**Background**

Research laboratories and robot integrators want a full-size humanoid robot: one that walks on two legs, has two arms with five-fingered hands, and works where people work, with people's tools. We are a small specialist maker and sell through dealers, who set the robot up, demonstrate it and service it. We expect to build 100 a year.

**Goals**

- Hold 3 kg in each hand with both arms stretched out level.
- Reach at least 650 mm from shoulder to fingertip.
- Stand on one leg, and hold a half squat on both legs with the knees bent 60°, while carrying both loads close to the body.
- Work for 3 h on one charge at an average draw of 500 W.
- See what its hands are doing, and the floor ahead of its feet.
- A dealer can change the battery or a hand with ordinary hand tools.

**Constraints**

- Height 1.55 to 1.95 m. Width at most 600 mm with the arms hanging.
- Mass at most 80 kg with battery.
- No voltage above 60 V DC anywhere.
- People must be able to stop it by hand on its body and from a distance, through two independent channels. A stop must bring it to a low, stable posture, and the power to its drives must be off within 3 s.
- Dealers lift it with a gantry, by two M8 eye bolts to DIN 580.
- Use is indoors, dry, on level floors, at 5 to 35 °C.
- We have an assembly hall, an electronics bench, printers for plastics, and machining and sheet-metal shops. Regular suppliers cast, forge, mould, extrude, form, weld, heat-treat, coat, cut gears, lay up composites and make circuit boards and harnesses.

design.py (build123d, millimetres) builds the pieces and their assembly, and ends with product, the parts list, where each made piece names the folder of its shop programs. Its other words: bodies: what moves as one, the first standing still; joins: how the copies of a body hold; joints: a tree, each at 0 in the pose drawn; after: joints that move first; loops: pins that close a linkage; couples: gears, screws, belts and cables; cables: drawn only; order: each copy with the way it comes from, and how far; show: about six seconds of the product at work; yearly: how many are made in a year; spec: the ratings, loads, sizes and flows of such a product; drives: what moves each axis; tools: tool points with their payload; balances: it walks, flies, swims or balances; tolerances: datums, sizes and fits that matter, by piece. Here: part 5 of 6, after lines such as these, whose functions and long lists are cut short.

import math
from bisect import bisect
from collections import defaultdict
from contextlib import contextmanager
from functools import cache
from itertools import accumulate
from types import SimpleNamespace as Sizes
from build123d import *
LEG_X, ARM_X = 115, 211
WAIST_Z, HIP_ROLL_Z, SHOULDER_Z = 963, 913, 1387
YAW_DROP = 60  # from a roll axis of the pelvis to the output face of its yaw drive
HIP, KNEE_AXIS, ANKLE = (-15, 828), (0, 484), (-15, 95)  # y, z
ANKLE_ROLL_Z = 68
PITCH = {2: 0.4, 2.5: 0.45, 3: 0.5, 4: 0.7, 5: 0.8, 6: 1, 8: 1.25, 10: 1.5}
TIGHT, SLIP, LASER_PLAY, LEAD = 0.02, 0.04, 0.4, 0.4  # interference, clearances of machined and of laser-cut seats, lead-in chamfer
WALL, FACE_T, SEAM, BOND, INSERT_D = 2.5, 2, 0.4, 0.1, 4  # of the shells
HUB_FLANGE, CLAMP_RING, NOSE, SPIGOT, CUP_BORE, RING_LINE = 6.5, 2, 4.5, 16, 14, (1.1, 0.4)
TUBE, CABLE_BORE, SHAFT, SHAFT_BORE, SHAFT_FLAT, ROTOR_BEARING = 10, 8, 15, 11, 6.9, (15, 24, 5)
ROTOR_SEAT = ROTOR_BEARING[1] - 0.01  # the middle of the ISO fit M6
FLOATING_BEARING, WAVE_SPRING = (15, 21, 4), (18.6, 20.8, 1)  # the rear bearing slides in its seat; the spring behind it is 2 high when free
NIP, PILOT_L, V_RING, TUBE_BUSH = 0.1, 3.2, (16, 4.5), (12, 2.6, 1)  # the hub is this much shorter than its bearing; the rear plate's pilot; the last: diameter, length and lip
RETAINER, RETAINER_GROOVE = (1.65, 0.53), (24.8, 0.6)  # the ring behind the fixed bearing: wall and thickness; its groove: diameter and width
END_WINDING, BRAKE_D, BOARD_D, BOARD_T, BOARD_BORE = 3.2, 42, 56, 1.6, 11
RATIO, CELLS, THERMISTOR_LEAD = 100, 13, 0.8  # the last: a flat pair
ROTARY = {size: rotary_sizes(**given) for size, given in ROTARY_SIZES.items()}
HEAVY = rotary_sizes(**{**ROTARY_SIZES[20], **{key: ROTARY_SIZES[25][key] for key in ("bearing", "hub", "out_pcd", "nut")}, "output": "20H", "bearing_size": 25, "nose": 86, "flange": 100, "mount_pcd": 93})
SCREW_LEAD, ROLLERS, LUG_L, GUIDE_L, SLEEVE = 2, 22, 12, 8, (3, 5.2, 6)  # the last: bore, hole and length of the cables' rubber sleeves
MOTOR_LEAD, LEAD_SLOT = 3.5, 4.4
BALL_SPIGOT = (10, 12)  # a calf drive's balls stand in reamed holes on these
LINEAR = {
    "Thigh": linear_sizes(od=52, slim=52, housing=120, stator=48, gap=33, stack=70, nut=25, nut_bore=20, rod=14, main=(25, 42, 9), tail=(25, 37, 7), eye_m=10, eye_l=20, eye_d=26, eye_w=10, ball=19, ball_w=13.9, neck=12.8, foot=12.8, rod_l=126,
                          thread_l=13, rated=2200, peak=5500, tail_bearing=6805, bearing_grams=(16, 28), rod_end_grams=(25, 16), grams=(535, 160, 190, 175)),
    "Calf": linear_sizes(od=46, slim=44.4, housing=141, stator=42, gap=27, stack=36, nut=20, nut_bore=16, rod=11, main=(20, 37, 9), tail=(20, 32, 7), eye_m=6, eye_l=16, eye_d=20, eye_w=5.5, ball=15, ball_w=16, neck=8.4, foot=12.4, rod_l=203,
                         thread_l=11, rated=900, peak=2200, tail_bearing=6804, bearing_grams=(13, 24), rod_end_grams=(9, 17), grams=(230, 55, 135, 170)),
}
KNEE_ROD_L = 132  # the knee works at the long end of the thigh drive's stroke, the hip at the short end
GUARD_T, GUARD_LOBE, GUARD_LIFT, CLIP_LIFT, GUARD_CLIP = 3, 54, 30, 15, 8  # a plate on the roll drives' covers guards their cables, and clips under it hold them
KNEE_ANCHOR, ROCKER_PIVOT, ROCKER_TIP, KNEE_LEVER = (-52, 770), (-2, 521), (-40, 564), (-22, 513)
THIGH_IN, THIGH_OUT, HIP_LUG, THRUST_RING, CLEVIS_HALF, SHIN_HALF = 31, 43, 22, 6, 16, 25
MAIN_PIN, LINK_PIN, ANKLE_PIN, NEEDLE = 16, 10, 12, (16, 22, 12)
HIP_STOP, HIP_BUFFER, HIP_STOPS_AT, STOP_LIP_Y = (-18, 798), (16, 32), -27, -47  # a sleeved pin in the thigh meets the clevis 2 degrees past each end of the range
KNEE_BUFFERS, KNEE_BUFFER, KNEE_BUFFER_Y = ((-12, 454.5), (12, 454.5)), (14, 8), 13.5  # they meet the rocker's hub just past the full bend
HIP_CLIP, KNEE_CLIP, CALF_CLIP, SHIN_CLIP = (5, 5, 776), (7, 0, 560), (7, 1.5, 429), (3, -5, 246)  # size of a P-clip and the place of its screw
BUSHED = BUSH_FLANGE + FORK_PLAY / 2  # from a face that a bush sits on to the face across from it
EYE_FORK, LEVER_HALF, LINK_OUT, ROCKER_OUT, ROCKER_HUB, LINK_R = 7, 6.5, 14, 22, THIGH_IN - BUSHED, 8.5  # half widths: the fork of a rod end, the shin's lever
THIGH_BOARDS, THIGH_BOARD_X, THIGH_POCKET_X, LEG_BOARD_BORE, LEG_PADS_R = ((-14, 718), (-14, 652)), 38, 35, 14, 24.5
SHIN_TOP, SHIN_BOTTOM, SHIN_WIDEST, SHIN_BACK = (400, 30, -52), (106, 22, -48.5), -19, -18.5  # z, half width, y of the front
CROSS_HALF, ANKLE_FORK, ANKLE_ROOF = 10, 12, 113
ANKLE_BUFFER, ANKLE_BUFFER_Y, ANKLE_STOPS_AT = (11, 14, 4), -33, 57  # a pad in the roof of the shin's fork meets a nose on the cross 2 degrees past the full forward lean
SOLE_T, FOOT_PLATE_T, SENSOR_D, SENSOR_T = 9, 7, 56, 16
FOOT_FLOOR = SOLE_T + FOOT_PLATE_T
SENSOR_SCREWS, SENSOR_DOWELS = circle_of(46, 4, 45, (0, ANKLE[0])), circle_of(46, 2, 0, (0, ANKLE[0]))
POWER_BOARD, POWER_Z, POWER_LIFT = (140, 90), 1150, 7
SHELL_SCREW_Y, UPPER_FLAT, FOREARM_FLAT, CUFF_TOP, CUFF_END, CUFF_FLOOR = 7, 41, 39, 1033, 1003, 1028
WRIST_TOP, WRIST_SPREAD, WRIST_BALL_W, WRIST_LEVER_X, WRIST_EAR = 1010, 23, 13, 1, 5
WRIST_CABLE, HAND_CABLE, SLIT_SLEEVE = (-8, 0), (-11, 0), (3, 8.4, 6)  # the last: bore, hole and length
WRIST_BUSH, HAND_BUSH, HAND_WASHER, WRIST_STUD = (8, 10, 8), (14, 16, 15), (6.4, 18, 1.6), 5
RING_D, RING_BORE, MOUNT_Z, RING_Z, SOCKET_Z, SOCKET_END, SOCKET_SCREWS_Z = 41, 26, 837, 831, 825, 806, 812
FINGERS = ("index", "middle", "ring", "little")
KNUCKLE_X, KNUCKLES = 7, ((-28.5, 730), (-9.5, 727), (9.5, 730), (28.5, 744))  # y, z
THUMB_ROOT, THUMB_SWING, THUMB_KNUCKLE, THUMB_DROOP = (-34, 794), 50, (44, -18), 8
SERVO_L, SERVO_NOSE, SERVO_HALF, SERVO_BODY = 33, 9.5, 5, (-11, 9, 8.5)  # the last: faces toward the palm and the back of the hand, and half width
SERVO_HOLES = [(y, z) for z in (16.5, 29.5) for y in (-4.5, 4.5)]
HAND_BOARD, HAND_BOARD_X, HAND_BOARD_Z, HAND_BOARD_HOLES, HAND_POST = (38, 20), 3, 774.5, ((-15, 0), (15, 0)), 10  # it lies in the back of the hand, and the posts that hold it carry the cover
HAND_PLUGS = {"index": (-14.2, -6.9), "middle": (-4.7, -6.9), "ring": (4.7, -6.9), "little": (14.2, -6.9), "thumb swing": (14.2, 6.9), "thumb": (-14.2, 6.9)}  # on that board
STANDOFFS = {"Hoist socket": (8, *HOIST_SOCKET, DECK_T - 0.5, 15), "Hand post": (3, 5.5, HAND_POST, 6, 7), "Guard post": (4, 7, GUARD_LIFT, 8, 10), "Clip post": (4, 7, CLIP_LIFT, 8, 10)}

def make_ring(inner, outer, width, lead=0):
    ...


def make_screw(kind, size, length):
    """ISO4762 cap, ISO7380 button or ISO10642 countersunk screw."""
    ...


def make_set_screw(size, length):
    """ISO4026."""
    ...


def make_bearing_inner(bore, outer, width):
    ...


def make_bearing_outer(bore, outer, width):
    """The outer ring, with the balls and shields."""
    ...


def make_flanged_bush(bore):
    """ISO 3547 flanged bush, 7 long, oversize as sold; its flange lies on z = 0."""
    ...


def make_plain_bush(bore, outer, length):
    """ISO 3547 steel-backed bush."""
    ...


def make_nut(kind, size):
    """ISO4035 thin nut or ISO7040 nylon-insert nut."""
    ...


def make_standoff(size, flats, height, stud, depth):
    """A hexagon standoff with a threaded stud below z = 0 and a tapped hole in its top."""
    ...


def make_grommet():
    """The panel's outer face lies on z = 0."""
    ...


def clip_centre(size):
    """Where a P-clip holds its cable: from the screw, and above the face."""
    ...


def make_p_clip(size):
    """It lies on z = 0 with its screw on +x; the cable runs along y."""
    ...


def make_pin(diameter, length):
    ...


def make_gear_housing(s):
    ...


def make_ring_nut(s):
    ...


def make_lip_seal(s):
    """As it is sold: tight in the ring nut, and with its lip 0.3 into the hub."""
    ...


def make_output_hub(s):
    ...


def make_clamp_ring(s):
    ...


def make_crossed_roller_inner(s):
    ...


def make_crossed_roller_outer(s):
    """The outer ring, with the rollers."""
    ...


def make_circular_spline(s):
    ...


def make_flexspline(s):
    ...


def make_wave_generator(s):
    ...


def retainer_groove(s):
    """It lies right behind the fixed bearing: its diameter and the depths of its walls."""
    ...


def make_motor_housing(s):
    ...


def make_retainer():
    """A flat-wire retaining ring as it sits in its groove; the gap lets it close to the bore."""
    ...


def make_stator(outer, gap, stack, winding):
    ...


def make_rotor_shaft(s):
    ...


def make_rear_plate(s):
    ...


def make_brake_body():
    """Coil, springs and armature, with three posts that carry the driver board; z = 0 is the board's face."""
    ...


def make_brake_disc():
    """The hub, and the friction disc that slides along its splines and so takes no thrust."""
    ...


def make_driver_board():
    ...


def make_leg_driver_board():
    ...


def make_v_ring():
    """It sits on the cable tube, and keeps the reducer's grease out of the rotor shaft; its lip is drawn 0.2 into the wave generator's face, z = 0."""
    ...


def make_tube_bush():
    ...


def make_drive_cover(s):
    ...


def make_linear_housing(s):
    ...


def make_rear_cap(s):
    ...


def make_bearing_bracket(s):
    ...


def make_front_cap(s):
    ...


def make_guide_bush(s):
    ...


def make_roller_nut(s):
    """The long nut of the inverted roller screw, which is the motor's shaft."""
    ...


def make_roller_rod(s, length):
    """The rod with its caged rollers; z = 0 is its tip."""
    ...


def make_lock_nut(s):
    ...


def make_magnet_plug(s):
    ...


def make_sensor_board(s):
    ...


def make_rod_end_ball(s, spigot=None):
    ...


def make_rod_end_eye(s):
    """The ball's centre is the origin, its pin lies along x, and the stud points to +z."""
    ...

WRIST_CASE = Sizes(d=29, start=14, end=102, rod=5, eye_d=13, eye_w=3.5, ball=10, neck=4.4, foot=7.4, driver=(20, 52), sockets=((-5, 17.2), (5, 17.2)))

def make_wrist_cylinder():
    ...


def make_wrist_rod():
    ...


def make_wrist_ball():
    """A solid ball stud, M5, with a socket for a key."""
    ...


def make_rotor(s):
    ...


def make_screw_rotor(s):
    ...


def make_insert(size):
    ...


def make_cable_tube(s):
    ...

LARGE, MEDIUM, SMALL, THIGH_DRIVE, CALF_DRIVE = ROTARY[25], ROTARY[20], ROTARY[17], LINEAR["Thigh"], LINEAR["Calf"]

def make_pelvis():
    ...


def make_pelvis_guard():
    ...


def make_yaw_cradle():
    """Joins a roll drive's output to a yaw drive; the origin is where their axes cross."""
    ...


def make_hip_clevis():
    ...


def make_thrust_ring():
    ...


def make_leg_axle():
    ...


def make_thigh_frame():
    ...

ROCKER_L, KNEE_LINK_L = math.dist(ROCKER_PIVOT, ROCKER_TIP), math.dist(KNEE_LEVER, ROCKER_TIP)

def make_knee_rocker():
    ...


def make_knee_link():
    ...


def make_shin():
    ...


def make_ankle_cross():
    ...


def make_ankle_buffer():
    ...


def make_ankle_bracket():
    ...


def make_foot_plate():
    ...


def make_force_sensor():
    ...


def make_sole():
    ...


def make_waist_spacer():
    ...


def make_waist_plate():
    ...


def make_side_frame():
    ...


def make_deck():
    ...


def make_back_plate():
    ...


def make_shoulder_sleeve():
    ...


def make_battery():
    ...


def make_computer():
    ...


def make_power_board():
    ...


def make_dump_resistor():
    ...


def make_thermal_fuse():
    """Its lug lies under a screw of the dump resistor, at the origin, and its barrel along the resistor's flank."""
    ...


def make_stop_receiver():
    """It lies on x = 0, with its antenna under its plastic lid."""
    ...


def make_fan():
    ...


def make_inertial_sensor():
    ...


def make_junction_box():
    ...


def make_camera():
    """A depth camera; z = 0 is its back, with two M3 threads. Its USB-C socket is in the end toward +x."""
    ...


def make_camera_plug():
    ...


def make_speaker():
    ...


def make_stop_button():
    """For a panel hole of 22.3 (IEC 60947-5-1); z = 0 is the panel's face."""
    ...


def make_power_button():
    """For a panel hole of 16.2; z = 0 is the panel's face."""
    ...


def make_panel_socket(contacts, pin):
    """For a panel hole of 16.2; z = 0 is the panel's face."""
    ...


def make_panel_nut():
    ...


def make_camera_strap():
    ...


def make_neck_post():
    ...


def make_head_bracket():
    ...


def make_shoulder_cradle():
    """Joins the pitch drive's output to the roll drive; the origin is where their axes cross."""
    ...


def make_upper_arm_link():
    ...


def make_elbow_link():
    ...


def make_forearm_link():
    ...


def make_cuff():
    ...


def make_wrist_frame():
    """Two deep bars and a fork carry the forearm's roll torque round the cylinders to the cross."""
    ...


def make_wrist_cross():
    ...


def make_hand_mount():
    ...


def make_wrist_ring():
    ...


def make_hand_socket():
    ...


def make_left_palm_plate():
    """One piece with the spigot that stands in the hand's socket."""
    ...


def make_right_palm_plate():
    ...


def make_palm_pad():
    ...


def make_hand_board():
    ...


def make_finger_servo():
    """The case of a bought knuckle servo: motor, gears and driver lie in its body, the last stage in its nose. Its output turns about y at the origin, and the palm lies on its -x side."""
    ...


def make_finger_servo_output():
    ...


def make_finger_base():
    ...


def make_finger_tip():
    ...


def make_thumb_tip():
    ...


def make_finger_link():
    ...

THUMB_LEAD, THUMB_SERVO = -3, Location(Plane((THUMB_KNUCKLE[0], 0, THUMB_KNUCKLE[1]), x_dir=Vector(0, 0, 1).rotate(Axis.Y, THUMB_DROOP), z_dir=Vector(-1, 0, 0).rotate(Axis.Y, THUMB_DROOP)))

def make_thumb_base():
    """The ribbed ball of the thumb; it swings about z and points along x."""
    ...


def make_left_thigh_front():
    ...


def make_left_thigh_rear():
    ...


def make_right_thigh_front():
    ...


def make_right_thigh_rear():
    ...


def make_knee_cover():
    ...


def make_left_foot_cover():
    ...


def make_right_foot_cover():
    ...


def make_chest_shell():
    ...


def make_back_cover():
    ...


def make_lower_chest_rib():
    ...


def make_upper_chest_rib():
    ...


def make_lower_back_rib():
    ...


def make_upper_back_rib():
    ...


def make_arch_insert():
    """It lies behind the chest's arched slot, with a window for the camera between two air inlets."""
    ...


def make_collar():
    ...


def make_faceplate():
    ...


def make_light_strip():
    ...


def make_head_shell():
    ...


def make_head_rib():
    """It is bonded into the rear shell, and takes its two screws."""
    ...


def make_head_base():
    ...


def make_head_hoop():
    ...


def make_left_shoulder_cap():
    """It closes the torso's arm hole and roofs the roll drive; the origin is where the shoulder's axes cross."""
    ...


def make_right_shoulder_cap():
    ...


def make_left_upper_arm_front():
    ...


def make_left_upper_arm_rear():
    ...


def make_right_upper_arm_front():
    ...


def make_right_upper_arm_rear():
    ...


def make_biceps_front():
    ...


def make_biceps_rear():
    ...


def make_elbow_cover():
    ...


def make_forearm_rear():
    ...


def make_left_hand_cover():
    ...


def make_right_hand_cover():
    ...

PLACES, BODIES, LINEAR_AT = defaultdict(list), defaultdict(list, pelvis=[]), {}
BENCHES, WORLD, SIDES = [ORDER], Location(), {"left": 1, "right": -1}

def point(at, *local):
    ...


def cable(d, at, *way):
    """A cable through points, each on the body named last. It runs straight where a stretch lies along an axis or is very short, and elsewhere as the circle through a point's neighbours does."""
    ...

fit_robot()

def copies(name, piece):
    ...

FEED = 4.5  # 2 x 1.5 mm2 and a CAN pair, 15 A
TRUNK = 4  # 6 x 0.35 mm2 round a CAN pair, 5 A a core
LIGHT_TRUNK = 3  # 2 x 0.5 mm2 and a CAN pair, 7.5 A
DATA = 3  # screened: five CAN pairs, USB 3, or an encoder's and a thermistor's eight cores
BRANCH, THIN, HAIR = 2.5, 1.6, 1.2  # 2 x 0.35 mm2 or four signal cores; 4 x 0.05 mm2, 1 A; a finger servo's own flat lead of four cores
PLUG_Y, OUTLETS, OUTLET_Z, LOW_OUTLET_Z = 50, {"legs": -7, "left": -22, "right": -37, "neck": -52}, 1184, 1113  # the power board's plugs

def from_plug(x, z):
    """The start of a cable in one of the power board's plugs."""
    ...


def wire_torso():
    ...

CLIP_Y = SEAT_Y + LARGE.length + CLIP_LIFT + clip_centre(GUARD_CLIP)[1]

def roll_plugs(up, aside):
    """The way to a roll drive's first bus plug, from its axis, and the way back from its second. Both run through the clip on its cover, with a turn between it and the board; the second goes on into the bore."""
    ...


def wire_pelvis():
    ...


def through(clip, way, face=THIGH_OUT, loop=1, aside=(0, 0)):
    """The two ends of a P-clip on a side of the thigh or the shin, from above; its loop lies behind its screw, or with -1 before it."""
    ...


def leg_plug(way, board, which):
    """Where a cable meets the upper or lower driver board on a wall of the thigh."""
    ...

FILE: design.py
def wire_leg(side, hand):
    at, thigh, shin = Pos(hand * LEG_X, 0, 0), side + " thigh", side + " shin"
    far, high = clip_centre(SHIN_CLIP[0])
    toward = lambda way, *points: [(way * x, y, z) for x, y, z in points]

    def leads(name, s):
        """The starts of a linear drive's two leads: from the winding through the bearing bracket's slot, and from the encoder."""
        drive = at.inverse() * LINEAR_AT[name]
        return ([name + " case", *(point(drive, *s.motor_lead, z) for z in (s.rear + 15, s.rear - SLEEVE[2] + 1, s.rear - SLEEVE[2]))],
                [name + " case", *(point(drive, *s.encoder_lead, z) for z in (s.rear, s.eye_l + 6, s.eye_l + 5))])

    into, onward = roll_plugs(-1, hand * 3.5)
    hip_at, box = at * Pos(0, 0, HIP_ROLL_Z), 36 - LEG_X
    cable(TRUNK, hip_at, "pelvis", *toward(hand, (box, 122, -8), (-61, 136, -6), (-56, 168, -1), (-38, CLIP_Y, 2), (-20, CLIP_Y, 0), (-5, CLIP_Y, -13)), *into)
    cable(TRUNK, hip_at, "pelvis", *onward, (0, CLIP_Y - 14, 0), side + " hip cradle", (0, 57, 0), (0, 45, 12), (0, 45, 15.5), (0, 33, 27.5), (0, BOARD_D / 2, 26.5))
    for way in (1, -1):  # a feed for each wall: it hangs in a loop behind the hip, and goes from the upper board to the lower
        y = 92 + 4 * way * hand
        cable(FEED, at, "pelvis", *toward(hand, (box, y, 903), (-60, y + 2, 899), (-46, y + 8, 882), (-36, y + 22, 848), (-18 + 4 * way * hand, y + 36, 790)), (way * 12, 118, 746), thigh,
              *toward(way, (36, 82, 758), (46, 50, 796), (46, 29, 800)), *through(HIP_CLIP, way),
              *([(50, 4, 751), (48, -10, 743)] if way > 0 else [(-53, 10, 748), (-57, -8, 720), (-52, -17, 703)]), leg_plug(way, 0, "in"))
        cable(FEED, at, thigh, leg_plug(way, 0, "out"), *([(53, -32, 716), (52, -26, 692)] if way > 0 else [(-52, -32, 680), (-51, -26, 648)]), leg_plug(way, 1, "in"))
    cable(THIN, at, thigh, leg_plug(1, 1, "CAN out"), (50, -10, 676), (48, 28, 686), (34, 44, 687), (0, 50, 688), (-34, 44, 689), (-52, 28, 690), (-53, 2, 698), leg_plug(-1, 0, "CAN in"))
    for board, (name, way) in enumerate(((side + " knee drive", -1), (side + " hip drive", 1))):  # these pass the grommet and the board's bore
        (motor, encoder), z = leads(name, THIGH_DRIVE), THIGH_BOARDS[board][1]
        turns = (([(24, -40, 752), (24, -21, 742), (23, -13, 729)], [(15, -38, 756), (20, -26, 743), (20, -23, 730)]),
                 ([(23, 3, 608), (25, -14, 622), (23, -13, 639)], [(14, 3, 604), (19, -13, 614), (19, -18, 640)]))[board]
        cable(MOTOR_LEAD, at, *motor, thigh, *toward(way, *turns[0], (35, -11.5, z), (41, -11.5, z), (52, 0, z)), leg_plug(way, board, "motor"))
        cable(DATA, at, *encoder, thigh, *toward(way, *turns[1], (32, -16.5, z), (41, -16.5, z), (51, -21, z - 10 * way)), leg_plug(way, board, "encoder"))

    def past_knee(way, out, back):
        """From the clip on the shin to the clip on the thigh: outside the wall and close by the knee's axis, so the lead only bends; `out` and `back` are its place in the bundle."""
        return (shin, *through(CALF_CLIP, way, SHIN_HALF, -1, (out, back))[::-1], (way * (32.4 + out), back - 10, 442), (way * 42.3, back - 10, 451), (way * 45, back - 10, 459), (way * 45, back - 10, 460),
                thigh, (way * 45.2, back - 6, 500), *through(KNEE_CLIP, way, THIGH_OUT, -1, (out, back))[::-1])

    for board, way in enumerate((1, -1)):  # each calf drive's leads leave it at the front, and stay on its side of the leg
        (motor, encoder), z = leads(f"{side} {'outer' if way == hand else 'inner'} calf drive", CALF_DRIVE), THIGH_BOARDS[board][1]
        cable(MOTOR_LEAD, at, *motor, shin, (way * 31, -9.5, 404), *past_knee(way, 0, -1.6), *toward(way, (48, -16, 607), *([(52, -4, 628), (54.5, 15, 668), (52, 13, z - 14)] if way > 0 else [(51, -6, 623), (50, 6, 640)])), leg_plug(way, board, "motor"))
        cable(DATA, at, *encoder, shin, (way * 31.5, -3.5, 406), *past_knee(way, 0, 1.8), *toward(way, (48, -12, 607), *([(54, -34, 640), (54, -36, 680)] if way > 0 else [(54, -28, 632), (53, -31, 658)])), leg_plug(way, board, "encoder"))
    cable(THIN, at, side + " foot", (0, 13, 24), (0, 27, 27), (0, 42, 48), (0, 54, 92), shin, (0, 30, 140), (2, -6, 205), *((SHIN_CLIP[1] + far, SHIN_BACK + high, SHIN_CLIP[2] + end) for end in (-5, 5)),
          (1, -14, 300), (-6, -15, 356), (-20, -14, 374), (-28, -12, 394), *past_knee(-1, 2.5, 0.3), (-51, -14, 607), (-49, -18, 628), leg_plug(-1, 1, "CAN out"))


def wire_arm(side, hand):
    at, upper, forearm, frame, palm = Pos(hand * ARM_X, 0, 0), side + " upper arm", side + " forearm", side + " wrist frame", side + " hand"
    outlet, outward = OUTLETS[side], lambda *way: [item if isinstance(item, str) else (hand * item[0], *item[1:]) for item in way]
    turned_with = lambda *way: [item if isinstance(item, str) else (hand * item[0], hand * item[1], item[2]) for item in way]
    climb = [(-4, 78, 1190), (46, 68, 1196)] if hand > 0 else [(-49, 71, 1191)]
    cable(TRUNK, WORLD, *from_plug(outlet, OUTLET_Z), *climb, *outward((65, 46, 1228), (66, 46, 1317), (68, 27, 1333), (70, 8, 1344), (70.5, 3.5, SHOULDER_Z - BOARD_D / 2)))
    cable(TRUNK, WORLD, *outward("torso", (74.5, -3.5, SHOULDER_Z - BOARD_D / 2), (62, -3.5, 1347), (44, -2.5, 1367), (64, -1.5, SHOULDER_Z), side + " shoulder", (151.5, -1.5, SHOULDER_Z), (163.5, 10.5, SHOULDER_Z),
                                 (163.5, 22, SHOULDER_Z), (171, 36, SHOULDER_Z + 1), (183, 39.5, SHOULDER_Z + 3.5)))
    cable(TRUNK, at, *outward(side + " shoulder", (-28, 41, SHOULDER_Z - 3), (-14, 48.5, 1387), upper, (5, 48.5, 1380), (8, 48, 1354), (1, 40, 1339), (-3.5, BOARD_D / 2, 1336)))
    cable(TRUNK, at, *outward(upper, (2, BOARD_D / 2, 1338), (14, 35, 1344), (30, 23, 1346), (22, 2, 1347), (9, 0, 1346), (-1.8, 0, 1334),
          side + " elbow link", (-1.8, 0, 1256)), (4, 6, 1240), (6, 24, 1229), (-8, 34, 1227), (-33, 24, 1223), (-39.5, 19, 1206), forearm, (-41, 26, 1186), (-41, 20, 1166))
    cable(TRUNK, at, forearm, (-38, 19, 1162), (-34, 29, 1149), (-20, 32, 1136), (-2, BOARD_D / 2, 1121))
    near, far = (f"{side} wrist {which} drive case" for which in ("front", "rear")[::hand])
    (step, out), low = WRIST_CASE.sockets[1], WRIST_TOP - WRIST_CASE.driver[1]
    x, inner, outer = WRIST_LEVER_X - out, WRIST_SPREAD - step, WRIST_SPREAD + step
    rise = lambda y: ((x, y, low - 1), (x, y, low + 4))
    cable(LIGHT_TRUNK, at, forearm, (2, BOARD_D / 2, 1121), (1, 19, 1128), (0, 10, 1129.5), (0, 0, 1119),
          *turned_with(frame, (0, 0, 1052), (-2.4, 0, 1040), (*WRIST_CABLE, CUFF_FLOOR - 4), (*WRIST_CABLE, 1000), (-10, 2, 975), (-12, 3, low), (-12.6, -0.1, low - 8.2), (-14, -7.5, low - 11.4), (-15.4, -14.9, low - 8.3), near, *rise(-inner)))  # from cylinder to cylinder and on to the hand
    cable(LIGHT_TRUNK, at, *turned_with(near, *rise(-outer)[::-1], (x - 2, -21, low - 17), (x - 3, -5, low - 24), far, (x - 2, 11, low - 17), *rise(inner)))
    on_board = lambda plug: (HAND_BOARD_X + BOARD_T + 4.4, hand * HAND_PLUGS[plug][0], HAND_BOARD_Z + HAND_PLUGS[plug][1])
    cable(LIGHT_TRUNK, at, *turned_with(far, *rise(outer)[::-1], (-23, 21, 936), frame, (-31, 13.5, 912), (-31.5, 5, 893), (-28.5, 0, 874), side + " wrist", (-25.8, 0, 858), (-22.9, 0, 850.9),
                                         palm, (-18.2, 0, 846.8), (-13, 0, 842.9), (*HAND_CABLE, MOUNT_Z), (*HAND_CABLE, RING_Z)),
          *outward((-9.5, 0.4, 825.6), (-5.2, 1.5, 821.6), (-0.7, 2.6, 817.4), (2, 4, 810), (5, 6, 801), (6.5, 5, 792), (6.5, 2, 784)))
    plugs = [plug for plug in HAND_PLUGS if plug in FINGERS][::hand]  # the board lies the other way round in the right hand
    for plug, (y, z) in zip(plugs, KNUCKLES):
        x, u, v = on_board(plug)
        way = [(12, -23, z + SERVO_L + 5)] if y < -20 else [(12, 23.7, z + SERVO_L + 4.8), (12, 18.9, z + SERVO_L), (12, 18.9, z + SERVO_L - 4)] if y > 20 else [(11.5, y, z + SERVO_L + 2)]
        cable(HAIR, at, *outward(palm, (12, y, z + SERVO_L), *way, (x, u, v)))
    swing, bend = ("thumb swing", "thumb")[::hand]
    cable(HAIR, at, *outward(palm, (12, THUMB_ROOT[0] + SERVO_L, THUMB_ROOT[1]), (12, 9, THUMB_ROOT[1] - 2), on_board(swing)))
    servo = at.inverse() * PLACES["Finger servo"][1 if hand > 0 else 7]
    cable(HAIR, at, *outward(palm, on_board(bend), (12, -18, 781)), side + " thumb ball", *(point(servo, THUMB_LEAD, 0, SERVO_L + z) for z in (20, 19, 0)))


wire_torso()
wire_pelvis()
for side, hand in SIDES.items():
    wire_leg(side, hand)
    wire_arm(side, hand)


if __name__ == "__main__":
    assembly = Compound(children=[
        *copies("Pelvis", make_pelvis()),  # Pelvis
        *copies("Gear housing 25", make_gear_housing(LARGE)),  # Gear housing 25
        *copies("Motor housing 25", make_motor_housing(LARGE)),  # Motor housing 25
        *copies("Rear plate 25", make_rear_plate(LARGE)),  # Rear plate 25
        *copies("Output hub 25", make_output_hub(LARGE)),  # Output hub 25
        *copies("Crossed roller bearing 25 inner ring", make_crossed_roller_inner(LARGE)),  # Crossed roller bearing 25 inner ring
        *copies("Crossed roller bearing 25 outer ring", make_crossed_roller_outer(LARGE)),  # Crossed roller bearing 25 outer ring
        *copies("Clamp ring 25", make_clamp_ring(LARGE)),  # Clamp ring 25
        *copies("Ring nut 25", make_ring_nut(LARGE)),  # Ring nut 25
        *copies("Lip seal 25", make_lip_seal(LARGE)),  # Lip seal 25
        *copies("Rotor shaft 25", make_rotor_shaft(LARGE)),  # Rotor shaft 25
        *copies("Rotor 25", make_rotor(LARGE)),  # Rotor 25
        *copies("Rotor bearing inner ring", make_bearing_inner(*ROTOR_BEARING)),  # Rotor bearing inner ring
        *copies("Rotor bearing outer ring", make_bearing_outer(*ROTOR_BEARING)),  # Rotor bearing outer ring
        *copies("Retaining ring", make_retainer()),  # Retaining ring
        *copies("Floating bearing inner ring", make_bearing_inner(*FLOATING_BEARING)),  # Floating bearing inner ring
        *copies("Floating bearing outer ring", make_bearing_outer(*FLOATING_BEARING)),  # Floating bearing outer ring
        *copies("Wave spring", make_ring(*WAVE_SPRING)),  # Wave spring
        *copies("V-ring", make_v_ring()),  # V-ring
        *copies("Tube bush", make_tube_bush()),  # Tube bush
        *copies("Stator 25", make_stator(LARGE.stator, LARGE.gap, LARGE.stack, END_WINDING)),  # Stator 25
        *copies("Wave generator 25", make_wave_generator(LARGE)),  # Wave generator 25
        *copies("Flexspline 25", make_flexspline(LARGE)),  # Flexspline 25
        *copies("Circular spline 25", make_circular_spline(LARGE)),  # Circular spline 25
        *copies("Brake 1", make_brake_body()),  # Brake 1
        *copies("Brake 1 disc", make_brake_disc()),  # Brake 1 disc
        *copies("Motor encoder ring", make_ring(SHAFT + SLIP, 24, 2)),  # Motor encoder ring
        *copies("Cable tube 25", make_cable_tube(LARGE)),  # Cable tube 25
        *copies("Driver board", make_driver_board()),  # Driver board
        *copies("Output encoder ring", make_ring(TUBE + SLIP, 16, 1.8)),  # Output encoder ring
        *copies("Drive cover 25", make_drive_cover(LARGE)),  # Drive cover 25
        *copies("Yaw cradle", make_yaw_cradle()),  # Yaw cradle
        *copies("Gear housing 20H", make_gear_housing(HEAVY)),  # Gear housing 20H
        *copies("Output hub 20H", make_output_hub(HEAVY)),  # Output hub 20H
        *copies("Clamp ring 20H", make_clamp_ring(HEAVY)),  # Clamp ring 20H
        *copies("Gear housing 20", make_gear_housing(MEDIUM)),  # Gear housing 20
        *copies("Motor housing 20", make_motor_housing(MEDIUM)),  # Motor housing 20
        *copies("Rear plate 20", make_rear_plate(MEDIUM)),  # Rear plate 20
        *copies("Output hub 20", make_output_hub(MEDIUM)),  # Output hub 20
        *copies("Crossed roller bearing 20 inner ring", make_crossed_roller_inner(MEDIUM)),  # Crossed roller bearing 20 inner ring
        *copies("Crossed roller bearing 20 outer ring", make_crossed_roller_outer(MEDIUM)),  # Crossed roller bearing 20 outer ring
        *copies("Clamp ring 20", make_clamp_ring(MEDIUM)),  # Clamp ring 20
        *copies("Ring nut 20", make_ring_nut(MEDIUM)),  # Ring nut 20
        *copies("Lip seal 20", make_lip_seal(MEDIUM)),  # Lip seal 20
        *copies("Rotor shaft 20", make_rotor_shaft(MEDIUM)),  # Rotor shaft 20
        *copies("Rotor 20", make_rotor(MEDIUM)),  # Rotor 20
        *copies("Stator 20", make_stator(MEDIUM.stator, MEDIUM.gap, MEDIUM.stack, END_WINDING)),  # Stator 20
        *copies("Wave generator 20", make_wave_generator(MEDIUM)),  # Wave generator 20
        *copies("Flexspline 20", make_flexspline(MEDIUM)),  # Flexspline 20
        *copies("Circular spline 20", make_circular_spline(MEDIUM)),  # Circular spline 20
        *copies("Brake 0.6", make_brake_body()),  # Brake 0.6
        *copies("Brake 0.6 disc", make_brake_disc()),  # Brake 0.6 disc
        *copies("Cable tube 20", make_cable_tube(MEDIUM)),  # Cable tube 20
        *copies("Drive cover 20", make_drive_cover(MEDIUM)),  # Drive cover 20
        *copies("Hip clevis", make_hip_clevis()),  # Hip clevis
        *copies("Thigh roller nut", make_roller_nut(THIGH_DRIVE)),  # Thigh roller nut
        *copies("Thigh roller rod", make_roller_rod(THIGH_DRIVE, THIGH_DRIVE.rod_l)),  # Thigh roller rod
        *copies("Knee roller rod", make_roller_rod(THIGH_DRIVE, KNEE_ROD_L)),  # Knee roller rod
        *copies("Thigh rotor", make_screw_rotor(THIGH_DRIVE)),  # Thigh rotor
        *copies("Thigh magnet plug", make_magnet_plug(THIGH_DRIVE)),  # Thigh magnet plug
        *copies("Encoder magnet", make_ring(0, 6, 2)),  # Encoder magnet
        *copies("Thigh rear cap", make_rear_cap(THIGH_DRIVE)),  # Thigh rear cap
        *copies("Cable sleeve", make_ring(SLEEVE[0], SLEEVE[1] - BOND, SLEEVE[2])),  # Cable sleeve
        *copies("Motor lead sleeve", make_ring(MOTOR_LEAD, SLEEVE[1] - BOND, SLEEVE[2])),  # Motor lead sleeve
        *copies("Thigh encoder board", make_sensor_board(THIGH_DRIVE)),  # Thigh encoder board
        *copies("Thigh front cap", make_front_cap(THIGH_DRIVE)),  # Thigh front cap
        *copies("Thigh guide bush", make_guide_bush(THIGH_DRIVE)),  # Thigh guide bush
        *copies("Thigh drive housing", make_linear_housing(THIGH_DRIVE)),  # Thigh drive housing
        *copies("Thigh bearing bracket", make_bearing_bracket(THIGH_DRIVE)),  # Thigh bearing bracket
        *copies("Thigh stator", make_stator(THIGH_DRIVE.stator, THIGH_DRIVE.gap, THIGH_DRIVE.stack, 5)),  # Thigh stator
        *copies("Thigh main bearing inner ring", make_bearing_inner(*THIGH_DRIVE.main)),  # Thigh main bearing inner ring
        *copies("Thigh main bearing outer ring", make_bearing_outer(*THIGH_DRIVE.main)),  # Thigh main bearing outer ring
        *copies("Thigh lock nut", make_lock_nut(THIGH_DRIVE)),  # Thigh lock nut
        *copies("Thigh tail bearing inner ring", make_bearing_inner(*THIGH_DRIVE.tail)),  # Thigh tail bearing inner ring
        *copies("Thigh tail bearing outer ring", make_bearing_outer(*THIGH_DRIVE.tail)),  # Thigh tail bearing outer ring
        *copies("Thigh rod end", make_rod_end_eye(THIGH_DRIVE)),  # Thigh rod end
        *copies("Thigh rod end ball", make_rod_end_ball(THIGH_DRIVE)),  # Thigh rod end ball
        *copies("Calf roller nut", make_roller_nut(CALF_DRIVE)),  # Calf roller nut
        *copies("Calf roller rod", make_roller_rod(CALF_DRIVE, CALF_DRIVE.rod_l)),  # Calf roller rod
        *copies("Calf rotor", make_screw_rotor(CALF_DRIVE)),  # Calf rotor
        *copies("Calf magnet plug", make_magnet_plug(CALF_DRIVE)),  # Calf magnet plug
        *copies("Calf rear cap", make_rear_cap(CALF_DRIVE)),  # Calf rear cap
        *copies("Calf encoder board", make_sensor_board(CALF_DRIVE)),  # Calf encoder board
        *copies("Calf front cap", make_front_cap(CALF_DRIVE)),  # Calf front cap
        *copies("Calf guide bush", make_guide_bush(CALF_DRIVE)),  # Calf guide bush
        *copies("Calf drive housing", make_linear_housing(CALF_DRIVE)),  # Calf drive housing
        *copies("Calf bearing bracket", make_bearing_bracket(CALF_DRIVE)),  # Calf bearing bracket
        *copies("Calf stator", make_stator(CALF_DRIVE.stator, CALF_DRIVE.gap, CALF_DRIVE.stack, 5)),  # Calf stator
        *copies("Calf main bearing inner ring", make_bearing_inner(*CALF_DRIVE.main)),  # Calf main bearing inner ring
        *copies("Calf main bearing outer ring", make_bearing_outer(*CALF_DRIVE.main)),  # Calf main bearing outer ring
        *copies("Calf lock nut", make_lock_nut(CALF_DRIVE)),  # Calf lock nut
        *copies("Calf tail bearing inner ring", make_bearing_inner(*CALF_DRIVE.tail)),  # Calf tail bearing inner ring
        *copies("Calf tail bearing outer ring", make_bearing_outer(*CALF_DRIVE.tail)),  # Calf tail bearing outer ring
        *copies("Calf rod end", make_rod_end_eye(CALF_DRIVE)),  # Calf rod end
        *copies("Calf rod end ball", make_rod_end_ball(CALF_DRIVE, BALL_SPIGOT)),  # Calf rod end ball
        *copies("Ankle cross", make_ankle_cross()),  # Ankle cross
        *copies("Flanged bush 12", make_flanged_bush(ANKLE_PIN)),  # Flanged bush 12
        *copies("Left foot cover", make_left_foot_cover()),  # Left foot cover
        *copies("Foot plate", make_foot_plate()),  # Foot plate
        *copies("Foot force sensor", make_force_sensor()),  # Foot force sensor
        *copies("Ankle bracket", make_ankle_bracket()),  # Ankle bracket
        *copies("Sole", make_sole()),  # Sole
        *copies("Knee rocker", make_knee_rocker()),  # Knee rocker
        *copies("Flanged bush 10", make_flanged_bush(LINK_PIN)),  # Flanged bush 10
        *copies("Knee link", make_knee_link()),  # Knee link
        *copies("Shin", make_shin()),  # Shin
        *copies("P-clip 3", make_p_clip(3)),  # P-clip 3
        *copies("Thigh frame", make_thigh_frame()),  # Thigh frame
        *copies("Needle bearing", make_ring(NEEDLE[0] + TIGHT, *NEEDLE[1:], 0.4)),  # Needle bearing
        *copies("Grommet", make_grommet()),  # Grommet
        *copies("Thrust ring", make_thrust_ring()),  # Thrust ring
        *copies("Leg axle", make_leg_axle()),  # Leg axle
        *copies("Hip buffer", make_ring(LINK_PIN - 0.2, *HIP_BUFFER, LEAD)),  # Hip buffer
        *copies("Knee buffer", make_ring(0, *KNEE_BUFFER, LEAD)),  # Knee buffer
        *copies("Ankle buffer", make_ankle_buffer()),  # Ankle buffer
        *copies("Leg driver board", make_leg_driver_board()),  # Leg driver board
        *copies("P-clip 5", make_p_clip(5)),  # P-clip 5
        *copies("P-clip 7", make_p_clip(7)),  # P-clip 7
        *copies("Left thigh front", make_left_thigh_front()),  # Left thigh front
        *copies("Left thigh rear", make_left_thigh_rear()),  # Left thigh rear
        *copies("Knee cover", make_knee_cover()),  # Knee cover
        *copies("Right foot cover", make_right_foot_cover()),  # Right foot cover
        *copies("Right thigh front", make_right_thigh_front()),  # Right thigh front
        *copies("Right thigh rear", make_right_thigh_rear()),  # Right thigh rear
        *copies("Waist plate", make_waist_plate()),  # Waist plate
        *copies("Side frame", make_side_frame()),  # Side frame
        *copies("Shoulder sleeve", make_shoulder_sleeve()),  # Shoulder sleeve
        *copies("Deck", make_deck()),  # Deck
        *copies("Hoist socket", make_standoff(*STANDOFFS["Hoist socket"])),  # Hoist socket
        *copies("Dump resistor", make_dump_resistor()),  # Dump resistor
        *copies("Back plate", make_back_plate()),  # Back plate
        *copies("Fan", make_fan()),  # Fan
        *copies("Waist spacer", make_waist_spacer()),  # Waist spacer
        *copies("Gear housing 17", make_gear_housing(SMALL)),  # Gear housing 17
        *copies("Motor housing 17", make_motor_housing(SMALL)),  # Motor housing 17
        *copies("Rear plate 17", make_rear_plate(SMALL)),  # Rear plate 17
        *copies("Output hub 17", make_output_hub(SMALL)),  # Output hub 17
        *copies("Crossed roller bearing 17 inner ring", make_crossed_roller_inner(SMALL)),  # Crossed roller bearing 17 inner ring
        *copies("Crossed roller bearing 17 outer ring", make_crossed_roller_outer(SMALL)),  # Crossed roller bearing 17 outer ring
        *copies("Clamp ring 17", make_clamp_ring(SMALL)),  # Clamp ring 17
        *copies("Ring nut 17", make_ring_nut(SMALL)),  # Ring nut 17
        *copies("Lip seal 17", make_lip_seal(SMALL)),  # Lip seal 17
        *copies("Rotor shaft 17", make_rotor_shaft(SMALL)),  # Rotor shaft 17
        *copies("Rotor 17", make_rotor(SMALL)),  # Rotor 17
        *copies("Stator 17", make_stator(SMALL.stator, SMALL.gap, SMALL.stack, END_WINDING)),  # Stator 17
        *copies("Wave generator 17", make_wave_generator(SMALL)),  # Wave generator 17
        *copies("Flexspline 17", make_flexspline(SMALL)),  # Flexspline 17
        *copies("Circular spline 17", make_circular_spline(SMALL)),  # Circular spline 17
        *copies("Cable tube 17", make_cable_tube(SMALL)),  # Cable tube 17
        *copies("Drive cover 17", make_drive_cover(SMALL)),  # Drive cover 17
        *copies("Neck post", make_neck_post()),  # Neck post
        *copies("Collar", make_collar()),  # Collar
        *copies("Speaker", make_speaker()),  # Speaker
        *copies("Stop button", make_stop_button()),  # Stop button
        *copies("Stop button nut", make_ring(22, 29, 6)),  # Stop button nut
        *copies("Power button", make_power_button()),  # Power button
        *copies("Panel nut", make_panel_nut()),  # Panel nut
        *copies("Charging socket", make_panel_socket(2, 2)),  # Charging socket
        *copies("Shoulder cradle", make_shoulder_cradle()),  # Shoulder cradle
        *copies("Forearm link", make_forearm_link()),  # Forearm link
        *copies("Wrist frame", make_wrist_frame()),  # Wrist frame
        *copies("Wrist bush", make_plain_bush(*WRIST_BUSH)),  # Wrist bush
        *copies("Wrist cross", make_wrist_cross()),  # Wrist cross
        *copies("Finger servo", make_finger_servo()),  # Finger servo
        *copies("Finger servo output", make_finger_servo_output()),  # Finger servo output
        *copies("Thumb base", make_thumb_base()),  # Thumb base
        *copies("Finger link", make_finger_link()),  # Finger link
        *copies("Thumb tip", make_thumb_tip()),  # Thumb tip
        *copies("Finger base", make_finger_base()),  # Finger base
        *copies("Left hand cover", make_left_hand_cover()),  # Left hand cover
        *copies("Finger tip", make_finger_tip()),  # Finger tip
        *copies("Hand socket", make_hand_socket()),  # Hand socket
        *copies("Left palm plate", make_left_palm_plate()),  # Left palm plate
        *copies("Right palm plate", make_right_palm_plate()),  # Right palm plate
        *copies("Hand board", make_hand_board()),  # Hand board
        *copies("Hand post", make_standoff(*STANDOFFS["Hand post"])),  # Hand post
        *copies("Slit sleeve", make_ring(*SLIT_SLEEVE)),  # Slit sleeve
        *copies("Palm pad", make_palm_pad()),  # Palm pad
        *copies("Wrist ring", make_wrist_ring()),  # Wrist ring
        *copies("Hand mount", make_hand_mount()),  # Hand mount
        *copies("Hand bush", make_plain_bush(*HAND_BUSH)),  # Hand bush
        *copies("Hand washer", make_ring(*HAND_WASHER)),  # Hand washer
        *copies("Wrist cylinder", make_wrist_cylinder()),  # Wrist cylinder
        *copies("Wrist cylinder rod", make_wrist_rod()),  # Wrist cylinder rod
        *copies("Wrist cylinder ball", make_wrist_ball()),  # Wrist cylinder ball
        *copies("Cuff", make_cuff()),  # Cuff
        *copies("Upper arm link", make_upper_arm_link()),  # Upper arm link
        *copies("Elbow link", make_elbow_link()),  # Elbow link
        *copies("Elbow cover", make_elbow_cover()),  # Elbow cover
        *copies("Forearm rear", make_forearm_rear()),  # Forearm rear
        *copies("Biceps front", make_biceps_front()),  # Biceps front
        *copies("Biceps rear", make_biceps_rear()),  # Biceps rear
        *copies("Left shoulder cap", make_left_shoulder_cap()),  # Left shoulder cap
        *copies("Left upper arm front", make_left_upper_arm_front()),  # Left upper arm front
        *copies("Left upper arm rear", make_left_upper_arm_rear()),  # Left upper arm rear
        *copies("Right hand cover", make_right_hand_cover()),  # Right hand cover
        *copies("Right shoulder cap", make_right_shoulder_cap()),  # Right shoulder cap
        *copies("Right upper arm front", make_right_upper_arm_front()),  # Right upper arm front
        *copies("Right upper arm rear", make_right_upper_arm_rear()),  # Right upper arm rear
        *copies("Battery", make_battery()),  # Battery
        *copies("Computer", make_computer()),  # Computer
        *copies("Spacer", make_ring(3.2, 6, POWER_LIFT)),  # Spacer
        *copies("Power board", make_power_board()),  # Power board
        *copies("Inertial sensor", make_inertial_sensor()),  # Inertial sensor
        *copies("Junction box", make_junction_box()),  # Junction box
        *copies("Pelvis guard", make_pelvis_guard()),  # Pelvis guard
        *copies("Guard post", make_standoff(*STANDOFFS["Guard post"])),  # Guard post
        *copies("Clip post", make_standoff(*STANDOFFS["Clip post"])),  # Clip post
        *copies("P-clip 8", make_p_clip(GUARD_CLIP)),  # P-clip 8
        *copies("Thermal fuse", make_thermal_fuse()),  # Thermal fuse
        *copies("Stop receiver", make_stop_receiver()),  # Stop receiver
        *copies("Service socket", make_panel_socket(8, 1)),  # Service socket
        *copies("Camera plug", make_camera_plug()),  # Camera plug
        *copies("Arch insert", make_arch_insert()),  # Arch insert
        *copies("Depth camera", make_camera()),  # Depth camera
        *copies("Camera strap", make_camera_strap()),  # Camera strap
        *copies("Chest shell", make_chest_shell()),  # Chest shell
        *copies("Lower chest rib", make_lower_chest_rib()),  # Lower chest rib
        *copies("Upper chest rib", make_upper_chest_rib()),  # Upper chest rib
        *copies("Back cover", make_back_cover()),  # Back cover
        *copies("Lower back rib", make_lower_back_rib()),  # Lower back rib
        *copies("Upper back rib", make_upper_back_rib()),  # Upper back rib
        *copies("Head base", make_head_base()),  # Head base
        *copies("Head bracket", make_head_bracket()),  # Head bracket
        *copies("Light strip", make_light_strip()),  # Light strip
        *copies("Head hoop", make_head_hoop()),  # Head hoop
        *copies("Faceplate", make_faceplate()),  # Faceplate
        *copies("Head shell", make_head_shell()),  # Head shell
        *copies("Head rib", make_head_rib()),  # Head rib
        *copies("Screw M5x12", make_screw("ISO4762", 5, 12)),  # Screw M5x12
        *copies("Screw M4x50", make_screw("ISO4762", 4, 50)),  # Screw M4x50
        *copies("Countersunk screw M3x20", make_screw("ISO10642", 3, 20)),  # Countersunk screw M3x20
        *copies("Screw M4x16", make_screw("ISO4762", 4, 16)),  # Screw M4x16
        *copies("Screw M5x16", make_screw("ISO4762", 5, 16)),  # Screw M5x16
        *copies("Screw M4x12", make_screw("ISO4762", 4, 12)),  # Screw M4x12
        *copies("Screw M3x45", make_screw("ISO4762", 3, 45)),  # Screw M3x45
        *copies("Screw M3x10", make_screw("ISO4762", 3, 10)),  # Screw M3x10
        *copies("Screw M4x10", make_screw("ISO4762", 4, 10)),  # Screw M4x10
        *copies("Screw M2x5", make_screw("ISO4762", 2, 5)),  # Screw M2x5
        *copies("Insert M3", make_insert(3)),  # Insert M3
        *copies("Pin 12x40", make_pin(12, 40)),  # Pin 12x40
        *copies("Screw M3x8", make_screw("ISO4762", 3, 8)),  # Screw M3x8
        *copies("Pin 10x45", make_pin(10, 45)),  # Pin 10x45
        *copies("Button screw M4x8", make_screw("ISO7380", 4, 8)),  # Button screw M4x8
        *copies("Pin 12x60", make_pin(12, 60)),  # Pin 12x60
        *copies("Screw M6x70", make_screw("ISO4762", 6, 70)),  # Screw M6x70
        *copies("Screw M6x90", make_screw("ISO4762", 6, 90)),  # Screw M6x90
        *copies("Nut M6", make_nut("ISO7040", 6)),  # Nut M6
        *copies("Jam nut M6", make_nut("ISO4035", 6)),  # Jam nut M6
        *copies("Jam nut M10", make_nut("ISO4035", 10)),  # Jam nut M10
        *copies("Pin 10x28", make_pin(10, 28)),  # Pin 10x28
        *copies("Button screw M3x8", make_screw("ISO7380", 3, 8)),  # Button screw M3x8
        *copies("Pin 3x8", make_pin(3, 8)),  # Pin 3x8
        *copies("Pin 4x8", make_pin(4, 8)),  # Pin 4x8
        *copies("Set screw M5x8", make_set_screw(5, 8)),  # Set screw M5x8
        *copies("Pin 10x85", make_pin(10, 85)),  # Pin 10x85
        *copies("Pin 10x40", make_pin(10, 40)),  # Pin 10x40

        *copies("Pin 10x32", make_pin(10, 32)),  # Pin 10x32
        *copies("Screw M3x16", make_screw("ISO4762", 3, 16)),  # Screw M3x16
        *copies("Screw M4x30", make_screw("ISO4762", 4, 30)),  # Screw M4x30
        *copies("Screw M3x40", make_screw("ISO4762", 3, 40)),  # Screw M3x40
        *copies("Screw M3x12", make_screw("ISO4762", 3, 12)),  # Screw M3x12
        *copies("Screw M4x20", make_screw("ISO4762", 4, 20)),  # Screw M4x20
        *copies("Pin 2x16", make_pin(2, 16)),  # Pin 2x16
        *copies("Pin 8x35", make_pin(8, 35)),  # Pin 8x35
        *copies("Pin 3x16", make_pin(3, 16)),  # Pin 3x16
        *copies("Screw M2x6", make_screw("ISO4762", 2, 6)),  # Screw M2x6
        *copies("Countersunk screw M3x8", make_screw("ISO10642", 3, 8)),  # Countersunk screw M3x8
        *copies("Button screw M6x10", make_screw("ISO7380", 6, 10)),  # Button screw M6x10
        *copies("Pin 2x10", make_pin(2, 10)),  # Pin 2x10
        *copies("Screw M4x8", make_screw("ISO4762", 4, 8)),  # Screw M4x8
        *copies("Screw M3x6", make_screw("ISO4762", 3, 6)),  # Screw M3x6
    ])

# ---------------------------------------------------------------- product

GREY, DARK, BLACK, ANODISED, BLACK_ANODISED = "#73767b paint", "#48494b paint", "#1d1d1b paint", "#666769 anodised aluminium", "#2a2a2b anodised aluminium"
AL7075, AL6061 = "aluminium 7075-T6", "aluminium 6061-T6"
PIECES, TOLERANCES = {}, {}


def made(material, finish, *names, **more):
    for name in names:
        PIECES[name] = {"folder": name.lower().replace(" ", "_"), "material": material, "finish": finish, **more}


def bought(unit, material, finish, grams, **more):
    """`grams` gives each piece of the unit its mass."""
    for name, mass in grams.items():
        PIECES[name] = {"bought": unit, "material": material, "finish": finish, "grams": mass, **more}


def thread(male, size, start, end, pitch=None):
    return {"male": male, "d": size, "pitch": pitch or PITCH[size], "from": list(start), "to": list(end)}


def axial(male, size, start, end, pitch=None):
    return [thread(male, size, (0, 0, start), (0, 0, end), pitch)]


def held_to(name, *features, position=0.025):
    """Seats (diameter, z, band) and shoulders (radius, z) that are held closer than the general tolerance."""
    TOLERANCES[name] = {"general": "ISO 2768-mK", "features": [{"at": [-f[0] / 2, 0, f[1]], "size": f[2], "position": position, "ra": 0.8} if len(f) == 3 else {"at": [-f[0], 0, f[1]], "place": 0.02} for f in features]}


TIGHT_SHAFT, TIGHT_BORE = {15: [0, 0.012], 30: [0, 0.015], 40: [0, 0.018], 50: [0, 0.018]}, [-0.025, 0]  # as k6 and M7; they make the press fits that are drawn at their nominal size
for s in (*ROTARY.values(), HEAVY):
    n, roller_seat = s.output, 5 - s.bearing_end
    held_to(f"Output hub {n}", (s.bearing[0], roller_seat, TIGHT_SHAFT[s.bearing[0]]), (SPIGOT - SLIP, 1.5, "h7"), (s.hub / 2 - 0.5, -HUB_FLANGE), (s.bearing[0] / 2 - 0.6, NIP - s.bearing_end))
    held_to(f"Gear housing {n}", (s.bearing[1], roller_seat, "H7"), (s.spline, -s.spline_face - 1, "H7"), (s.nose, -3 if s is LARGE else -14, "h6"))
    made(AL7075, BLACK_ANODISED, f"Gear housing {n}", threads=axial(False, s.nut, -1, -HUB_FLANGE, 1))
    made(AL7075, "aluminium", f"Output hub {n}")
    made("spring steel", "bright steel", f"Clamp ring {n}")

for n, s in ROTARY.items():
    front_seat, rear_seat = -s.spline_end - 4, 3 - s.plate_face
    held_to(f"Rotor shaft {n}", (SHAFT, front_seat, TIGHT_SHAFT[SHAFT]), (SHAFT, rear_seat, TIGHT_SHAFT[SHAFT]))
    held_to(f"Motor housing {n}", (ROTOR_SEAT, front_seat, "JS6"), (s.spline, 1 - s.spline_end, "H7"), (s.stator + SLIP, 2 - s.plate_face, "H7"), (ROTOR_SEAT / 2 - 0.6, -s.rotor_seat), (ROTOR_SEAT / 2 + 0.2, -retainer_groove(s)[2]))
    held_to(f"Rear plate {n}", (FLOATING_BEARING[1], rear_seat, "H7"), (s.stator, 1 - s.plate_face, "h6"), (s.od - 4.1, -s.plate_face - 2, "h7"), position=0.03)
    held_to(f"Drive cover {n}", (s.od - 4, -s.plate_face - 2, "H7"), (TUBE_BUSH[0], 1 - s.length, "H7"), position=0.03)
    spline, cup, wave, stator, rotor = s.grams
    bore, outer, width = s.bearing
    made(AL7075, BLACK_ANODISED, f"Ring nut {n}", threads=axial(True, s.nut, -1.2, -HUB_FLANGE, 1))
    made(AL7075, "aluminium", f"Rear plate {n}")
    made(AL6061, BLACK_ANODISED, f"Motor housing {n}", f"Drive cover {n}")
    made(AL6061, "aluminium", f"Cable tube {n}")
    made("steel C45", "bright steel", f"Rotor shaft {n}")
    # The high-torque series, which the catalogue rates at 31 / 70, 52 / 107 and 87 / 204 N m. Size 25 has its full cup. The drums of sizes 17 and 20 leave room for two thirds of that length only:
    # their cups are made to order, with teeth and wave bearing of the full width, and are rated a quarter lower for it
    bought(f"strain wave reducer, high-torque {'' if s is LARGE else 'short '}hollow cup component set {n}, {RATIO} to 1, {s.rated} N m", "alloy steel", "bright steel", {f"Circular spline {n}": spline, f"Flexspline {n}": cup, f"Wave generator {n}": wave})
    bought(f"frameless torque motor {s.stator} x {s.stack}, 48 V, with thermistor", "electrical steel", "copper", {f"Stator {n}": stator, f"Rotor {n}": rotor})
    bought(f"crossed roller bearing {bore} x {outer} x {width}", "bearing steel", "bright steel", {f"Crossed roller bearing {n} inner ring": s.bearing_grams[0], f"Crossed roller bearing {n} outer ring": s.bearing_grams[1]})
    bought(f"rotary lip seal {s.hub} x {s.hub + 6} x 2.8, NBR", "rubber NBR", "black rubber", {f"Lip seal {n}": 1})
    bought(f"spring-applied hollow brake {s.brake} N m, 48 V 5 W, bore {SHAFT}, its disc floating on a splined hub", "mild steel", "blackened steel", {f"Brake {s.brake}": 55, f"Brake {s.brake} disc": 12})

for kind, s in LINEAR.items():
    held_to(f"{kind} drive housing", (s.main[1], s.front - 6, "H7"), (s.main[1] / 2 - 1, s.front - 2 - s.main[2]), (s.stator + SLIP, s.rear + 8, "H7"))
    held_to(f"{kind} front cap", (s.main[1] / 2 - 2, s.front - 2), (s.main[1] - SLIP, s.front - 0.8, "h7"))  # its spigot is faced to suit the bearing that it clamps
    held_to(f"{kind} bearing bracket", (s.tail[1], s.rear + 10, TIGHT_BORE), (s.stator - SLIP, s.rear + 8, "h6"))
    held_to(f"{kind} rear cap", (s.stator - SLIP, s.rear + 1, "h7"))
    stator, rotor, nut, rod = s.grams
    screw, rod_end = f"inverted planetary roller screw {s.rod} x {SCREW_LEAD}, lead {SCREW_LEAD} mm, rod with two flats, {s.peak} N", f"rod end M{s.eye_m}, male, short shank, bore {s.eye_m}" + ", ball with a spigot 10 x 12" * (s is CALF_DRIVE)
    made(AL7075, BLACK_ANODISED, f"{kind} drive housing", f"{kind} front cap", f"{kind} rear cap")
    made("phosphor bronze", "bronze", f"{kind} guide bush")
    made(AL7075, "aluminium", f"{kind} bearing bracket", f"{kind} magnet plug")
    made("steel C45", "bright steel", f"{kind} lock nut", threads=axial(False, s.nut, s.front - 2, s.front + 6, 1))
    bought(screw, "bearing steel", "bright steel", {f"{kind} roller nut": nut}, threads=axial(True, s.nut, s.front - 2, s.front + 6, 1))
    bought(screw, "bearing steel", "#55565a nitrided steel", {f"{name} roller rod": rod for name in (kind, "Knee")[:1 + (s is THIGH_DRIVE)]}, threads=axial(False, s.eye_m, 0, -s.thread_l - 3))
    bought(f"frameless torque motor {s.stator} x {s.stack}, 48 V, with thermistor", "electrical steel", "copper", {f"{kind} stator": stator, f"{kind} rotor": rotor})
    bought(f"on-axis magnetic encoder module {s.stator - 5}, multi-turn, 3.3 V, SSI on RS-422", "FR4", "green plastic", {f"{kind} encoder board": 4})
    bought(rod_end, "alloy steel", "blackened steel", {f"{kind} rod end": s.rod_end_grams[0]}, threads=axial(True, s.eye_m, s.eye_d / 2 + 1.5, s.eye_l + s.thread_l))
    bought(rod_end, "bearing steel", "blackened steel", {f"{kind} rod end ball": s.rod_end_grams[1]})
    bought("thin section bearing {} x {} x {}, four-point".format(*s.main), "bearing steel", "bright steel", {f"{kind} main bearing {ring} ring": grams for ring, grams in zip(("inner", "outer"), s.bearing_grams)})
    PIECES.update({f"{kind} tail bearing {ring} ring": {"bought": f"BEARING {s.tail_bearing}"} for ring in ("inner", "outer")})

TOLERANCES["Thigh frame"] = {"general": "ISO 2768-mK", "features": [{"at": [hand * (inside + 6), *axis], "size": "H6", "position": 0.05} for axis, inside in ((HIP, HIP_LUG), (KNEE_AXIS, THIGH_IN)) for hand in (1, -1)]}  # the needle cups' seats
held_to("Yaw cradle", (HEAVY.nose + SLIP, HEAVY.flange_end - YAW_DROP + 4, "H7"))
FORKS = {"Shin": ((LEVER_HALF, KNEE_LEVER[0], KNEE_LEVER[1] + 8), (CROSS_HALF + BUSHED, ANKLE[0], ANKLE[1] + 9)), "Knee link": ((LEVER_HALF + BUSHED, 0, 7), (LINK_OUT, 0, KNEE_LINK_L - 7)),
         "Knee rocker": ((ROCKER_HUB, 0, 7.5), (LINK_OUT + BUSHED, 0, ROCKER_L - 7.5)), "Ankle cross": ((CROSS_HALF, ANKLE[0], ANKLE[1] + 8),), "Thigh frame": ((THIGH_IN, ROCKER_PIVOT[0], ROCKER_PIVOT[1] + 8),)}
for name, faces in FORKS.items():  # the faces that the flanged bushes lie on and run against: with flanges of 1 -0.05, each fork keeps 0.16 to 0.54 of end play
    TOLERANCES.setdefault(name, {"general": "ISO 2768-mK", "features": []})["features"] += [{"at": [hand * x, y, z], "place": 0.035} for x, y, z in faces for hand in (1, -1)]
for name, half in (("Ankle cross", ANKLE_FORK), ("Ankle bracket", ANKLE_FORK + BUSHED)):
    TOLERANCES.setdefault(name, {"general": "ISO 2768-mK", "features": []})["features"] += [{"at": [0, ANKLE[0] + way * half, ANKLE_ROLL_Z + 9], "place": 0.03} for way in (1, -1)]
made(AL7075, ANODISED, "Pelvis", "Yaw cradle", "Hip clevis", "Thigh frame", "Knee rocker", "Knee link", "Shoulder cradle", "Upper arm link", "Elbow link", "Forearm link", "Wrist frame", "Hand mount")
made(AL7075, BLACK_ANODISED, "Shin", "Ankle cross", "Ankle bracket", "Foot plate", "Hand socket", "Left palm plate", "Right palm plate")
made(AL6061, BLACK_ANODISED, "Waist spacer", "Pelvis guard")
made(AL6061, "#48494b anodised aluminium", "Cuff")
made(AL6061, "#c4c6c8 anodised aluminium", "Waist plate", "Side frame", "Deck", "Back plate", "Shoulder sleeve", "Neck post", "Wrist ring", "Finger base")
made("aluminium 5052-H32", "aluminium", "Head bracket", "Camera strap")
made("alloy steel 42CrMo4", "blackened steel", "Wrist cross")
made("bearing steel 100Cr6", "bright steel", "Leg axle")
made("acetal (POM)", "black plastic", "Tube bush")
made("stainless steel 304", "stainless steel", "Finger link")
made("phosphor bronze", "bronze", "Thrust ring")
made("rubber", "#2b2b2b rubber", "Sole", "Palm pad")
made("FR4", "green plastic", "Driver board", "Leg driver board", "Hand board", "Power board")
made("ABS", GREY, "Chest shell", "Back cover")
made("ABS", BLACK, "Head shell")
made("PC", "#3a3a3c plastic", "Faceplate")  # smoked: the camera sees through it
made("PA12", "white plastic", "Lower chest rib", "Upper chest rib", "Lower back rib", "Upper back rib", "Head rib")
made("PA12", GREY, "Knee cover", *(f"{side} thigh {half}" for side in ("Left", "Right") for half in ("front", "rear")), "Left shoulder cap", "Right shoulder cap")
made("PA12", DARK, "Biceps front", "Biceps rear", "Forearm rear", "Finger tip", "Thumb tip", "Thumb base", *(f"{side} {piece}" for side in ("Left", "Right") for piece in ("foot cover", "hand cover", "upper arm front", "upper arm rear")))
made("PA12", BLACK, "Collar", "Arch insert", "Elbow cover", "Head base", "Head hoop")

bought("reflective optical code disc 24, bore 15, 828 lines and index, non-magnetic", "aluminium", "aluminium", {"Motor encoder ring": 1.5})
bought("encoder ring magnet 16 x 10 x 1.8, two poles across its diameter", "NdFeB", "nickel", {"Output encoder ring": 1.5})
bought("thin section ball bearing 6702-2RS, {} x {} x {}".format(*FLOATING_BEARING), "bearing steel", "bright steel", {"Floating bearing inner ring": 1.3, "Floating bearing outer ring": 2.1})
bought("wave spring washer for a 21 mm bearing, free height 2, 15 N at its fitted 1", "spring steel", "bright steel", {"Wave spring": 0.1})
bought("flat-wire internal retaining ring for a 24 mm bore, {} x {}, groove {} x {}".format(*RETAINER, *RETAINER_GROOVE), "spring steel", "bright steel", {"Retaining ring": 0.5}, flexible=True)
bought("V-ring seal for a 10 mm shaft, FKM", "rubber FKM", "black rubber", {"V-ring": 0.3})
bought("polyurethane rubber buffer sleeve 10 x {} x {}, 90 Shore A".format(*HIP_BUFFER), "rubber", "black rubber", {"Hip buffer": 4.7})
bought("polyurethane rubber buffer {} x {}, 90 Shore A".format(*KNEE_BUFFER), "rubber", "black rubber", {"Knee buffer": 1.5})
bought("polyurethane rubber buffer pad {} x {} x {}, 90 Shore A".format(*ANKLE_BUFFER), "rubber", "black rubber", {"Ankle buffer": 0.7})
bought("aluminium-housed resistor 10 ohm 50 W, 1 kJ a pulse", "aluminium", "#b08d3a anodised aluminium", {"Dump resistor": 30})
bought("drawn cup needle bearing HK1612, 16 x 22 x 12", "bearing steel", "bright steel", {"Needle bearing": 12})
bought("flanged composite bush 10 x 12 x 7, flange 18", "mild steel", "bronze", {"Flanged bush 10": 2.9})
bought("flanged composite bush 12 x 14 x 7, flange 20", "mild steel", "bronze", {"Flanged bush 12": 3.4})
bought("steel-backed composite bush {} x {} x {}".format(*WRIST_BUSH), "mild steel", "bronze", {"Wrist bush": 1.7})
bought("steel-backed composite bush {} x {} x {}".format(*HAND_BUSH), "mild steel", "bronze", {"Hand bush": 5.4})
bought("large washer ISO 7093 M6", "mild steel", "blackened steel", {"Hand washer": 2.8})
bought("rubber grommet for a 18 mm hole, 18 x 14, 1.5 mm panel", "rubber", "black rubber", {"Grommet": 1.6}, flexible=True)
bought("rubber cable sleeve {} x {} x {}".format(*SLEEVE), "rubber", "black rubber", {"Cable sleeve": 0.1})
bought("rubber cable sleeve {} x {} x {}".format(MOTOR_LEAD, *SLEEVE[1:]), "rubber", "black rubber", {"Motor lead sleeve": 0.1})
bought("slit rubber cable sleeve {} x {} x {}, pushed in".format(*SLIT_SLEEVE), "rubber", "black rubber", {"Slit sleeve": 0.3})
for name, (size, flats, height, stud, depth) in STANDOFFS.items():
    bought(f"steel hexagon standoff M{size} x {height}, male and female, {flats} across flats", "steel C45", "zinc steel", {name: round(0.0066 * flats ** 2 * height, 1)},
           threads=[*axial(True, size, 0, -stud), *axial(False, size, height, height - depth)])
for size in (HIP_CLIP[0], KNEE_CLIP[0], CALF_CLIP[0], SHIN_CLIP[0], GUARD_CLIP):
    bought(f"nylon P-clip {size} mm, 10 wide, M4, black", "PA6", "black plastic", {f"P-clip {size}": 0.6}, flexible=True)
bought("six-axis force and torque sensor 56 x 16, 3000 N, 12 to 60 V, CAN FD", "aluminium", "aluminium", {"Foot force sensor": 120},
       threads=[thread(False, 4, (*p, FOOT_FLOOR), (*p, FOOT_FLOOR + SENSOR_T)) for p in SENSOR_SCREWS])
bought("servo cylinder, linear actuator with driver and absolute encoder, 500 N, stroke 50, 48 V, CAN FD, fused, with two keyed sockets", "aluminium", "#303032 paint", {"Wrist cylinder": 190})
bought(PIECES["Wrist cylinder"]["bought"], "stainless steel", "stainless steel", {"Wrist cylinder rod": 14})
bought(PIECES["Wrist cylinder"]["bought"], "alloy steel", "bright steel", {"Wrist cylinder ball": 5}, threads=[thread(True, WRIST_STUD, (-WRIST_BALL_W / 2, 0, 0), (-WRIST_BALL_W / 2 - WRIST_STUD, 0, 0))])
bought("geared knuckle servo 40 x 20 x 17 with absolute encoder and bus driver, 1.2 N m, 24 V, lead with a keyed plug", "aluminium", "#3a3a3c paint", {"Finger servo": 28},
       threads=[thread(False, 2, (SERVO_BODY[0], *p), (SERVO_BODY[0] + 3.6, *p)) for p in SERVO_HOLES])
bought(PIECES["Finger servo"]["bought"], "aluminium", "#3a3a3c paint", {"Finger servo output": 4})
